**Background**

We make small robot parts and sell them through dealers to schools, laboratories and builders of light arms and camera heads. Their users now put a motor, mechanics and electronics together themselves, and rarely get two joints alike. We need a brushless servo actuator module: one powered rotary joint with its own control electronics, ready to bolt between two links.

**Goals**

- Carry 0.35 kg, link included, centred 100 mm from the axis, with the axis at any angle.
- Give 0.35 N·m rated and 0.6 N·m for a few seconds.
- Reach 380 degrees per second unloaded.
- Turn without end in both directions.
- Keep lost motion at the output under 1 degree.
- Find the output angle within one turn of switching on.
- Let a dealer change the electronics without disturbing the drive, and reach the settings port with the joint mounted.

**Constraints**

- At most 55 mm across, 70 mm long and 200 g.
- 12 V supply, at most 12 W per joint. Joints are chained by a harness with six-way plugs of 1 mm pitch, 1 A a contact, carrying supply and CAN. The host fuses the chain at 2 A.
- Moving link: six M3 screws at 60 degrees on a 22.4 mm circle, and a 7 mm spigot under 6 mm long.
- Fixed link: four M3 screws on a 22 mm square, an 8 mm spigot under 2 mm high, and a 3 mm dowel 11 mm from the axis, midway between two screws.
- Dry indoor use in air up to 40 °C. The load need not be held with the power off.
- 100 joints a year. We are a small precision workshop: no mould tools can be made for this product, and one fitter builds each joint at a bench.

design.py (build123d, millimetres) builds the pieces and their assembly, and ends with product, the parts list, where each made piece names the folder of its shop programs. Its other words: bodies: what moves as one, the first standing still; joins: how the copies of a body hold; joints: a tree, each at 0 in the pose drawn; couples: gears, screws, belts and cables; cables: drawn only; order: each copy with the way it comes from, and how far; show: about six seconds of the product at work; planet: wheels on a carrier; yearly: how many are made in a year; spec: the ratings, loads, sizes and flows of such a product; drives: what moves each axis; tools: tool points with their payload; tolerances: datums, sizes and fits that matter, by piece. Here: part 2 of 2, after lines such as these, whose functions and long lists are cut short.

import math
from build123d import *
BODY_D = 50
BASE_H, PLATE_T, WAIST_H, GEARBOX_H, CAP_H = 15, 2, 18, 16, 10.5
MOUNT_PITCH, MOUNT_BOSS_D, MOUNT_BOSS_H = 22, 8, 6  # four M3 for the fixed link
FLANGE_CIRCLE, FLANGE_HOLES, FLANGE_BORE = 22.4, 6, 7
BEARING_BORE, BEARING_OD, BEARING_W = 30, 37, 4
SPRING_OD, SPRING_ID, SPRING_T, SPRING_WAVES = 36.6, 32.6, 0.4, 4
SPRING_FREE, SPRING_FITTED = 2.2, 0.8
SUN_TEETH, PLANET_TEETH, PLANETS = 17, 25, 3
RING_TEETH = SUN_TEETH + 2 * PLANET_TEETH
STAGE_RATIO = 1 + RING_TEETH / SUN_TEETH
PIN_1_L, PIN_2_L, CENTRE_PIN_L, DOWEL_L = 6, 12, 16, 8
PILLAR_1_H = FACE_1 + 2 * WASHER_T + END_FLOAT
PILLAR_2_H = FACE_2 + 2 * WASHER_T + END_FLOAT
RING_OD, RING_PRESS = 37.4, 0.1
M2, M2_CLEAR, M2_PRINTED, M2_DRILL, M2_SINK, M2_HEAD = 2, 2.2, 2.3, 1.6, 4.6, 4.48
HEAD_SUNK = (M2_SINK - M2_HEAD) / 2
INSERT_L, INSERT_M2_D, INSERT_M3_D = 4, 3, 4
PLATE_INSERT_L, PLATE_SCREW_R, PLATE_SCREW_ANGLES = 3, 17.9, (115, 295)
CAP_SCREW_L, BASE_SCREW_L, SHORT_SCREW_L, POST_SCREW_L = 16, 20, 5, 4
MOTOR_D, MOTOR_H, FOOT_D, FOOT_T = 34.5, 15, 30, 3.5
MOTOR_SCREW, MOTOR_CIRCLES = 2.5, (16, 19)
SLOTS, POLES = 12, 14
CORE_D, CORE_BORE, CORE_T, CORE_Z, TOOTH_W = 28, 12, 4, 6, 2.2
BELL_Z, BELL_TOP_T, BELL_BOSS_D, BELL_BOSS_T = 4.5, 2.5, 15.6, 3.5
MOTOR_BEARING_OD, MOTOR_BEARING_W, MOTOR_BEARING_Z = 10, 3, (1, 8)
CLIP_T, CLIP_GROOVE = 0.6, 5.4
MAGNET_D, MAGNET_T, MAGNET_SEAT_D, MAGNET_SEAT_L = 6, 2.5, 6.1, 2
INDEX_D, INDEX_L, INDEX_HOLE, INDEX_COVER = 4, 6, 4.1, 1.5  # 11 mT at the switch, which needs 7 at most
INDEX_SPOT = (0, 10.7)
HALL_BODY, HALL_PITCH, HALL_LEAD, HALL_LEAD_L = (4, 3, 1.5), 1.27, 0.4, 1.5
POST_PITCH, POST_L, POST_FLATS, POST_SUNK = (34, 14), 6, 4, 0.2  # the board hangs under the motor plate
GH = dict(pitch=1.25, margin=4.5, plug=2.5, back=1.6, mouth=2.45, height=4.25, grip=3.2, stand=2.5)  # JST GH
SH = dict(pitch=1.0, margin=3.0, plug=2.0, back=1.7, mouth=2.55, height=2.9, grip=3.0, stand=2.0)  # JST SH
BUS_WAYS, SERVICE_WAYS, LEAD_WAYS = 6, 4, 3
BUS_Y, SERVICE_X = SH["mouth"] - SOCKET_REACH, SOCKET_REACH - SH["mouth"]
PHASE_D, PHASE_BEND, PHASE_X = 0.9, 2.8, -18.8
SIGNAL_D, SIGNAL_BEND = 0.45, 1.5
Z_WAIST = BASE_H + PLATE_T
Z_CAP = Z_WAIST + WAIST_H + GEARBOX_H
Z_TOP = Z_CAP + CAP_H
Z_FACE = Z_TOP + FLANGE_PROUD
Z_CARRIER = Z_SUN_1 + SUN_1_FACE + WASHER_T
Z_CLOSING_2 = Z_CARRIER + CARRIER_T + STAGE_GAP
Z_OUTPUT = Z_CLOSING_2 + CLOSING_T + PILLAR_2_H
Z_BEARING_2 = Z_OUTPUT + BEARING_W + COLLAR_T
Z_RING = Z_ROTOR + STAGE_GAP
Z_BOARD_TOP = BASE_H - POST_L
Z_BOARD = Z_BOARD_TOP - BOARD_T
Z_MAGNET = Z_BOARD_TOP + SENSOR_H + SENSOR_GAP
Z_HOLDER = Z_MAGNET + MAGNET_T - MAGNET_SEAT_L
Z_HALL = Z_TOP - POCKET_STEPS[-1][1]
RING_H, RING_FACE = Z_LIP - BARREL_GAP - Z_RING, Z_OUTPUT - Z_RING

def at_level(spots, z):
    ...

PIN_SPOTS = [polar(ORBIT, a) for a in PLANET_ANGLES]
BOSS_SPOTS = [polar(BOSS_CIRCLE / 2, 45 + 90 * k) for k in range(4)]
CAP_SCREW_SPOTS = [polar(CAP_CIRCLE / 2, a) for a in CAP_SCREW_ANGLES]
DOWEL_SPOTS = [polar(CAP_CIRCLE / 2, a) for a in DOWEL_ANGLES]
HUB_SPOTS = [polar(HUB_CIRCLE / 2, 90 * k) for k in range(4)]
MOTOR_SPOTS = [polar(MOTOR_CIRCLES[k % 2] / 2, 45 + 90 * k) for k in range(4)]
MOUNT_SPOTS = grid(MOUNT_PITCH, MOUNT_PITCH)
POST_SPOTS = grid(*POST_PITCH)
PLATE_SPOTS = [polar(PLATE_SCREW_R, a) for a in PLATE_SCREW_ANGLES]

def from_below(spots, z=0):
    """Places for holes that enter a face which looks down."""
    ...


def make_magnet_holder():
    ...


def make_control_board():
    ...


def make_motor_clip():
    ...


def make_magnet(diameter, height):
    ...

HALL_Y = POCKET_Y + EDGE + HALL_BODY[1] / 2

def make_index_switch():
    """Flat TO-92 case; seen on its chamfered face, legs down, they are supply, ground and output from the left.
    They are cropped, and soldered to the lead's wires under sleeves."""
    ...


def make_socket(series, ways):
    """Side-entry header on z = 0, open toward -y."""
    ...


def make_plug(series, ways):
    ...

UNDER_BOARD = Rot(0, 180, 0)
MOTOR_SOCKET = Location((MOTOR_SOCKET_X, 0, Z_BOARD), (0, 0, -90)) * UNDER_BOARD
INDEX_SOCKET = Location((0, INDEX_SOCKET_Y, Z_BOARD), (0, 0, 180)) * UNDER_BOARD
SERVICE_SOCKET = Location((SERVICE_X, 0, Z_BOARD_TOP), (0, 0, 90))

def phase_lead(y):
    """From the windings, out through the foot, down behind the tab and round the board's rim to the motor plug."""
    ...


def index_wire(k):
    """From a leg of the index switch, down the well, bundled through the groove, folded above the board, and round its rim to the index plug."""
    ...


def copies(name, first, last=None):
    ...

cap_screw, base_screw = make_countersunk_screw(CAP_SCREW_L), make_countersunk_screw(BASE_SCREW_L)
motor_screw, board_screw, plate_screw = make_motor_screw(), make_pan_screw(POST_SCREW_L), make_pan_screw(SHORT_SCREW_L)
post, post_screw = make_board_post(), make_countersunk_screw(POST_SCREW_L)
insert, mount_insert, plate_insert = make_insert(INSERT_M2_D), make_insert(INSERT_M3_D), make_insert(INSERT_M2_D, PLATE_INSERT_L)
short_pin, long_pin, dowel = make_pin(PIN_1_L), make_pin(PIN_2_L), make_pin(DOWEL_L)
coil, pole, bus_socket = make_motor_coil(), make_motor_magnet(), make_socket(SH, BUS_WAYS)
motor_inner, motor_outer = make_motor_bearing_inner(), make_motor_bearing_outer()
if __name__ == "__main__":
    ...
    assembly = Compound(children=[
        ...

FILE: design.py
        *[Location((0, 0, Z_WAIST + z)) * motor_inner for z in MOTOR_BEARING_Z],  # Motor bearing inner
        *[Location((0, 0, Z_WAIST + z)) * motor_outer for z in MOTOR_BEARING_Z],  # Motor bearing outer
        Location((0, 0, Z_WAIST + MOTOR_BEARING_Z[0] - CLIP_T)) * make_motor_clip(),  # Motor clip-1
        *[p * motor_screw for p in from_below(MOTOR_SPOTS, BASE_H)],  # Motor screw
        Location((0, 0, Z_HOLDER)) * make_magnet_holder(),  # Magnet holder-1
        Location((0, 0, Z_MAGNET)) * make_magnet(MAGNET_D, MAGNET_T),  # Encoder magnet-1
        Location((*INDEX_SPOT, Z_FACE - INDEX_COVER - INDEX_L)) * make_magnet(INDEX_D, INDEX_L),  # Index magnet-1
        Location((0, HALL_Y, Z_HALL + HALL_BODY[2]), (0, 180, 0)) * make_index_switch(),  # Index switch-1
        Location((0, 0, Z_BOARD)) * make_control_board(),  # Control board-1
        Location((0, BUS_Y, Z_BOARD_TOP)) * bus_socket,  # Bus socket-1
        Location((0, BUS_Y, Z_BOARD)) * UNDER_BOARD * bus_socket,  # Bus socket-2
        MOTOR_SOCKET * make_socket(GH, LEAD_WAYS),  # Motor socket-1
        MOTOR_SOCKET * make_plug(GH, LEAD_WAYS),  # Motor plug-1
        INDEX_SOCKET * make_socket(SH, LEAD_WAYS),  # Index socket-1
        INDEX_SOCKET * make_plug(SH, LEAD_WAYS),  # Index plug-1
        SERVICE_SOCKET * make_socket(SH, SERVICE_WAYS),  # Service socket-1
        *[Location(p) * post for p in at_level(POST_SPOTS, Z_BOARD_TOP)],  # Board post
        *[Location(p) * post_screw for p in at_level(POST_SPOTS, Z_WAIST - POST_SUNK - HEAD_SUNK)],  # Post screw
        *[p * board_screw for p in from_below(POST_SPOTS, Z_BOARD)],  # Board screw
        *[Location(p) * insert for p in at_level(CAP_SCREW_SPOTS, Z_CAP)],  # Insert
        *[p * insert for p in from_below(BOSS_SPOTS, Z_WAIST)],  # Insert
        *[p * mount_insert for p in from_below(MOUNT_SPOTS)],  # Mounting insert
        *[p * plate_insert for p in from_below(PLATE_SPOTS, Z_WAIST)],  # Plate insert
        *[p * plate_screw for p in from_below(PLATE_SPOTS, BASE_H)],  # Plate screw
        *[Location(p) * dowel for p in at_level(DOWEL_SPOTS, Z_CAP - DOWEL_L / 2)],  # Dowel
        *[p * base_screw for p in from_below(BOSS_SPOTS, HEAD_SUNK)],  # Base screw
        *[Location(p) * cap_screw for p in at_level(CAP_SCREW_SPOTS, Z_TOP - HEAD_SUNK)],  # Cap screw
    ])

BLACK = "#1d1e20 plastic"
MOTOR = "brushless gimbal motor 2804, 12N14P, 140 KV, 12 V 1 A, hollow shaft"
BEARING = "thin-section ball bearing 6706-ZZ 30x37x4"
ABOVE, BELOW, AXIS = [0, 0, 1], [0, 0, -1], [0, 0, 1]
PLANET_SPIN = -RING_TEETH / PLANET_TEETH
STATOR_PARTS = ["Motor stator-1", "Motor core-1", *copies("Motor coil", SLOTS), *copies("Motor bearing outer", 2)]
ROTOR_PARTS = ["Motor rotor-1", "Motor back iron-1", "Motor clip-1", *copies("Motor magnet", POLES), *copies("Motor bearing inner", 2)]


def tapped(diameter, pitch, spots, start, end):
    return [{"male": False, "d": diameter, "pitch": pitch, "from": [x, y, start], "to": [x, y, end]} for x, y in spots]


def put(names, way, travel):
    return {"put": [names] if isinstance(names, str) else names, "from": way, "travel": travel}


def planet_set(stage, name):
    """Pins, washers, planets and closing plate go onto a carrier from its open side."""
    washers, screws = 6 * stage - 5, 3 * stage - 2
    return [put(copies(f"{name} planet pin", PLANETS), BELOW, 14),
            put(copies("Thrust washer", washers, washers + 2), BELOW, 12),
            put(copies(f"{name} planet gear", PLANETS), BELOW, 12),
            put(copies("Thrust washer", washers + 3, washers + 5), BELOW, 6),
            put(f"Closing plate-{stage}", BELOW, 6),
            put(copies("Carrier screw", screws, screws + 2), BELOW, 8)]


product = {
    "name": "Brushless servo actuator module",
    "yearly": 100,
    "pieces": {
        "Base cup": {"folder": "base_cup", "material": "PETG", "finish": BLACK},
        "Motor plate": {"folder": "motor_plate", "material": "ASA", "finish": BLACK},
        "Gear housing": {"folder": "gear_housing", "material": "ASA", "finish": BLACK},
        "Front cap": {"folder": "front_cap", "material": "PETG", "finish": BLACK},
        "Output flange": {"folder": "output_flange", "material": "aluminium 6061-T6", "finish": "#c4a470 anodised aluminium"},
        "First carrier": {"folder": "first_carrier", "material": "aluminium 6061-T6", "finish": "aluminium"},
        "Closing plate": {"folder": "closing_plate", "material": "aluminium 6061-T6", "finish": "aluminium"},
        "Ring gear": {"folder": "ring_gear", "material": "aluminium 6061-T6", "finish": "anodised aluminium"},
        "Sun hub": {"folder": "sun_hub", "material": "aluminium 6061-T6", "finish": "aluminium"},
        "Input sun gear": {"folder": "input_sun", "material": "stainless steel 303", "finish": "stainless steel"},
        "Second sun gear": {"folder": "second_sun", "material": "brass C360", "finish": "brass"},
        "First planet gear": {"folder": "first_planet", "material": "acetal (POM)", "finish": "white plastic"},
        "Second planet gear": {"folder": "second_planet", "material": "acetal (POM)", "finish": "white plastic"},
        "Magnet holder": {"folder": "magnet_holder", "material": "aluminium 6061-T6", "finish": "aluminium"},
        "Control board": {"folder": "control_board", "material": "FR4", "finish": "black plastic"},
        "Motor stator": {"bought": MOTOR, "material": "aluminium", "finish": "black paint", "grams": 6.5,
                         "threads": tapped(MOTOR_SCREW, 0.45, MOTOR_SPOTS, 0, FOOT_T)},
        "Motor core": {"bought": MOTOR, "material": "electrical steel M270-35A", "finish": "steel", "grams": 8},
        "Motor coil": {"bought": MOTOR, "material": "copper", "finish": "copper", "grams": 0.5},
        "Motor rotor": {"bought": MOTOR, "material": "aluminium", "finish": "dark grey paint", "grams": 7.7,
                        "threads": tapped(M2, 0.4, HUB_SPOTS, MOTOR_H, MOTOR_H - BELL_BOSS_T)},
        "Motor back iron": {"bought": MOTOR, "material": "steel", "finish": "steel", "grams": 4.8},
        "Motor magnet": {"bought": MOTOR, "material": "NdFeB", "finish": "nickel", "grams": 0.28},
        "Motor bearing inner": {"bought": MOTOR, "material": "steel", "finish": "steel", "grams": 0.3},
        "Motor bearing outer": {"bought": MOTOR, "material": "steel", "finish": "steel", "grams": 0.6},
        "Motor clip": {"bought": MOTOR, "material": "steel", "finish": "blackened steel", "grams": 0.1},
        "Output bearing inner": {"bought": BEARING, "material": "steel", "finish": "steel", "grams": 2.5},
        "Output bearing outer": {"bought": BEARING, "material": "steel", "finish": "steel", "grams": 4.6},
        "Wave spring": {"bought": f"wave spring washer for a {BEARING_OD} bearing, {SPRING_OD} x {SPRING_ID} x {SPRING_T}, "
                                  f"free height {SPRING_FREE}, 46 N/mm", "material": "spring steel", "finish": "blackened steel", "grams": 0.7},
        "First planet pin": {"bought": f"ISO2338 2x{PIN_1_L}"},
        "Second planet pin": {"bought": f"ISO2338 2x{PIN_2_L}"},
        "Centre pin": {"bought": f"ISO2338 2x{CENTRE_PIN_L}"},
        "Dowel": {"bought": f"ISO2338 2x{DOWEL_L}"},
        "Thrust washer": {"bought": "NYLON M2"},
        "Carrier screw": {"bought": f"ISO10642 M2x{SHORT_SCREW_L}"},
        "Hub screw": {"bought": f"ISO10642 M2x{SHORT_SCREW_L}"},
        "Cap screw": {"bought": f"ISO10642 M2x{CAP_SCREW_L}", "finish": "blackened steel"},
        "Base screw": {"bought": f"ISO10642 M2x{BASE_SCREW_L}", "finish": "blackened steel"},
        "Motor screw": {"bought": f"ISO7380 M2.5x{SHORT_SCREW_L}"},
        "Plate screw": {"bought": f"ISO7045 M2x{SHORT_SCREW_L}"},
        "Post screw": {"bought": f"ISO10642 M2x{POST_SCREW_L}"},
        "Board screw": {"bought": f"ISO7045 M2x{POST_SCREW_L}"},
        "Board post": {"bought": f"hexagon spacer M2 x {POST_L}, tapped through, {POST_FLATS} across flats", "material": "steel",
                       "finish": "blackened steel", "grams": 0.5, "threads": tapped(M2, 0.4, [(0, 0)], 0, POST_L)},
        "Insert": {"bought": f"INSERT M2x{INSERT_L}"},
        "Plate insert": {"bought": f"INSERT M2x{PLATE_INSERT_L}"},
        "Mounting insert": {"bought": f"INSERT M3x{INSERT_L}"},
        "Encoder magnet": {"bought": f"MAGNET {MAGNET_D}x{MAGNET_T}"},  # magnetised across its diameter
        "Index magnet": {"bought": f"MAGNET {INDEX_D}x{INDEX_L}"},
        "Index switch": {"bought": "Hall switch DRV5033FA, TO-92, 3.3 V 3 mA", "material": "plastic", "finish": "black plastic", "grams": 0.1},
        "Bus socket": {"bought": "12 V supply and CAN connector, black socket to the JST SH pattern SM06B-SRSS-TB, 1 A a contact",
                       "material": "PA6", "finish": "black plastic", "grams": 0.2},
        "Motor socket": {"bought": "JST GH socket SM03B-GHS-TB, 1 A a contact", "material": "PA6", "finish": "white plastic", "grams": 0.2},
        "Motor plug": {"bought": "JST GH plug GHR-03V-S, 1 A a contact", "material": "PA6", "finish": "white plastic", "grams": 0.1},
        "Index socket": {"bought": "JST SH socket SM03B-SRSS-TB", "material": "PA6", "finish": "white plastic", "grams": 0.1},
        "Index plug": {"bought": "JST SH plug SHR-03V-S", "material": "PA6", "finish": "white plastic", "grams": 0.1},
        "Service socket": {"bought": "JST SH socket SM04B-SRSS-TB", "material": "PA6", "finish": "white plastic", "grams": 0.1},
    },
    # the ring gear's press fit
    "tolerances": {
        "Ring gear": {"features": [{"at": [RING_OD / 2, 0, RING_FACE / 2], "size": [0, 0.025]}]},
        "Gear housing": {"features": [{"at": [(RING_OD - RING_PRESS) / 2, 0, Z_RING + RING_FACE / 2 - Z_WAIST], "size": "JS7"}]},
    },
    "bodies": {
        "frame": ["Base cup-1", "Motor plate-1", "Gear housing-1", "Ring gear-1", "Front cap-1", *STATOR_PARTS],
        "output": ["Output flange-1", "Closing plate-2", "Index magnet-1", *copies("Output bearing inner", 2),
                   *copies("Second planet pin", PLANETS), *copies("Thrust washer", 7, 12), *copies("Carrier screw", 4, 6)],
        "carrier": ["First carrier-1", "Closing plate-1", "Second sun gear-1", *copies("First planet pin", PLANETS),
                    *copies("Thrust washer", 6), *copies("Carrier screw", 3)],
        "rotor": [*ROTOR_PARTS, "Sun hub-1", "Input sun gear-1", "Centre pin-1", "Magnet holder-1", "Encoder magnet-1",
                  *copies("Hub screw", 4), *copies("Thrust washer", 13, 14)],
        **{f"{name.lower()} planet {k}": [f"{name} planet gear-{k}"] for name in ("First", "Second") for k in (1, 2, 3)},
    },
    "joins": [
        *[[c, "Base cup-1", "press"] for c in copies("Mounting insert", 4)],
        *[[c, "Gear housing-1", "press"] for c in copies("Insert", 8) + copies("Plate insert", 2)],
        ["Ring gear-1", "Gear housing-1", "press"],
        *[[c, "Output flange-1", "press"] for c in copies("Output bearing inner", 2)],
        *[[c, "Output flange-1", "glue"] for c in copies("Second planet pin", PLANETS)],
        *[[c, "First carrier-1", "glue"] for c in copies("First planet pin", PLANETS)],
        *[[c, "Gear housing-1", "glue"] for c in copies("Dowel", 2)],
        *[[c, "Control board-1", "solder"] for c in copies("Bus socket", 2) + ["Motor socket-1", "Index socket-1", "Service socket-1"]],
        ["Second sun gear-1", "First carrier-1", "press"],
        ["Centre pin-1", "Input sun gear-1", "glue"],
        ["Input sun gear-1", "Motor rotor-1", "glue"],
        ["Input sun gear-1", "Sun hub-1", "glue"],
        ["Magnet holder-1", "Motor rotor-1", "glue"],
        ["Encoder magnet-1", "Magnet holder-1", "glue"],
        ["Index magnet-1", "Output flange-1", "glue"],
        ["Index switch-1", "Front cap-1", "glue"],  # a dab of silicone; freed, the switch slips through the well as the cap lifts
        ["Motor plug-1", "Motor socket-1", "press"],
        ["Index plug-1", "Index socket-1", "press"],  # held by its contacts and friction ribs
    ],
    "joints": [
        {"name": "output", "type": "hinge", "on": "frame", "moves": "output", "at": [0, 0, Z_BEARING_2], "axis": AXIS},
        {"name": "rotor", "type": "hinge", "on": "frame", "moves": "rotor", "at": [0, 0, Z_WAIST + CORE_Z], "axis": AXIS},
        {"name": "carrier", "type": "hinge", "on": "frame", "moves": "carrier", "at": [0, 0, Z_CLOSING_2], "axis": AXIS},
        *[{"name": f"{name} planet {k}", "type": "hinge", "on": on, "moves": f"{name} planet {k}", "at": [x, y, z], "axis": AXIS}
          for name, on, z in (("first", "carrier", Z_CARRIER - PILLAR_1_H / 2), ("second", "output", Z_OUTPUT - PILLAR_2_H / 2))
          for k, (x, y) in enumerate(PIN_SPOTS, 1)],
    ],
    "couples": [
        *[{"follows": f"second planet {k}", "drive": "output", "ratio": PLANET_SPIN,
           "between": [f"Second planet gear-{k}", "Ring gear-1"], "planet": True} for k in (1, 2, 3)],
        {"follows": "carrier", "drive": "output", "ratio": STAGE_RATIO, "between": ["Second sun gear-1", "Second planet gear-1"], "planet": True},
        *[{"follows": f"first planet {k}", "drive": "carrier", "ratio": PLANET_SPIN,
           "between": [f"First planet gear-{k}", "Ring gear-1"], "planet": True} for k in (1, 2, 3)],
        {"follows": "rotor", "drive": "carrier", "ratio": STAGE_RATIO, "between": ["Input sun gear-1", "First planet gear-1"], "planet": True},
    ],
    # 0.02 N m rated (0.33 A) and 0.036 peak (0.6 A) at the rotor, x 24.4, at 76 % efficiency, less 0.01 N m of bearing drag:
    # 0.36 and 0.66 N m; 1,600 rpm unloaded behind the inlet diode
    "drives": [{"joint": "output", "by": ["Motor stator-1", "Motor rotor-1"], "rated": 0.35, "peak": 0.6, "speed": 380, "brake": False}],
    "tools": [{"on": "Output flange-1", "at": [0, 0, Z_FACE], "payload_kg": 0.35}],
    # 12 V rail: the host's supply, fused at 2 A, through either bus socket, two contacts a pole; this module's branch has a 1.5 A fuse
    # 3.3 V rail: the board's step-down converter, 0.1 A, for controller, sensors and CAN transceiver
    # Motor: the board's 2.5 A three-phase driver, by the three phase leads and the motor plug; 0.9 A at stall
    # Braking: above 13.5 V the board's chopper takes up to 2.4 W; lowering the rated load at full speed gives 1 W, the peak load 1.8
    # Heat: the controller holds the windings to 0.33 A (1 W) for good and 0.6 A for seconds; it slows, then stops, on the board's thermistor
    # At rest it eases the current to 0.23 A, and raises it again only if the rotor creeps
    # Rotor encoder: the 14-bit sensor in the middle of the board, under the magnet, on SPI
    # Index switch: a controller input, by three wires down the housing's groove and the index plug; it lies chamfered face down,
    # so that its pins 1 to 3 meet the socket's: 3.3 V (red), ground (black), output (white)
    # Stop: the host's button cuts the 12 V rail; the driver stays off until the controller enables it; no holding brake
    "cables": [
        *[{"d": PHASE_D, "finish": f"{colour} rubber", "through": phase_lead(k * GH["pitch"])} for k, colour in ((-1, "red"), (0, "yellow"), (1, "blue"))],
        *[{"d": SIGNAL_D, "finish": f"{colour} rubber", "through": index_wire(k)} for k, colour in ((-1, "red"), (0, "black"), (1, "white"))],
    ],
    # Teeth and pins get lithium grease.
    # The plate screws are only snug until the motor screws are in.
    # The finished index lead is pressed into the bare housing's groove; its plug then passes the plate's slot and its switch the cap's well.
    # The motor's plug goes ahead of it through the plate. Plugs and switch hang on their leads; they are put on their own
    # The index lead's spare length is folded above the board as the board goes on
    "order": [
        {"put": ["Gear housing-1"]},
        put(copies("Insert", 4) + copies("Dowel", 2), ABOVE, 6),
        put(copies("Insert", 5, 8) + copies("Plate insert", 2), BELOW, 6),
        {"group": "plate", "steps": [
            {"put": ["Motor plate-1"]},
            put(copies("Board post", 4), BELOW, 6),
            put(copies("Post screw", 4), ABOVE, 8)]},
        put("@plate", BELOW, 10),
        put(copies("Plate screw", 2), BELOW, 14),
        {"group": "drive", "steps": [
            {"put": STATOR_PARTS + ROTOR_PARTS},
            put("Magnet holder-1", BELOW, 8),
            put("Encoder magnet-1", BELOW, 5),
            put("Sun hub-1", ABOVE, 5),
            put(copies("Hub screw", 4), ABOVE, 8),
            {"group": "input sun", "steps": [{"put": ["Input sun gear-1"]}, put("Centre pin-1", ABOVE, 6)]},
            put("@input sun", ABOVE, 14),
            put("Thrust washer-13", ABOVE, 14)]},
        put("@drive", ABOVE, 46),
        put(copies("Motor screw", 4), BELOW, 12),
        put("Ring gear-1", ABOVE, 24),
        {"group": "first stage", "steps": [
            {"put": ["First carrier-1"]},
            put("Second sun gear-1", ABOVE, 6),
            *planet_set(1, "First")]},
        put("@first stage", ABOVE, 28),
        put("Thrust washer-14", ABOVE, 12),
        {"group": "second stage", "steps": [
            {"put": ["Output flange-1"]},
            put("Index magnet-1", BELOW, 20),
            put(["Output bearing inner-1", "Output bearing outer-1"], BELOW, 13),
            put(["Output bearing inner-2", "Output bearing outer-2"], ABOVE, 10),
            *planet_set(2, "Second")]},
        put("@second stage", ABOVE, 20),
        put("Wave spring-1", ABOVE, 8),
        put("Front cap-1", ABOVE, 14),
        put(copies("Cap screw", 4), ABOVE, 18),
        put("Index switch-1", ABOVE, 8),
        {"group": "board", "steps": [
            {"put": ["Control board-1"]},
            put(["Bus socket-1", "Service socket-1"], ABOVE, 6),
            put(["Bus socket-2", "Motor socket-1", "Index socket-1"], BELOW, 6)]},
        put("@board", BELOW, 10),
        put(copies("Board screw", 4), BELOW, 8),
        put("Motor plug-1", [-1, 0, 0], 16),
        put("Index plug-1", [0, 1, 0], 14),
        {"group": "cup", "steps": [{"put": ["Base cup-1"]}, put(copies("Mounting insert", 4), BELOW, 6)]},
        put("@cup", BELOW, 16),
        put(copies("Base screw", 4), BELOW, 22),
    ],
    "show": [
        {"move": {"output": 90}, "seconds": 1.2},
        {"move": {"output": -90}, "seconds": 1.6},
        {"move": {"output": 360}, "seconds": 2.6},
        {"move": {"output": 0}, "seconds": 2.2},
    ],
    "spec": {
        "size": [BODY_D, BODY_D, Z_FACE],
        "grams": 155,
        "volts": 12,
        "watts": 12,
        "mates": [["Output flange-1", f"PCD {FLANGE_CIRCLE}"], ["Base cup-1", f"holes {MOUNT_PITCH}"]],
        "loads": [{"joint": "output", "newton_metres": 0.6}],
    },
}
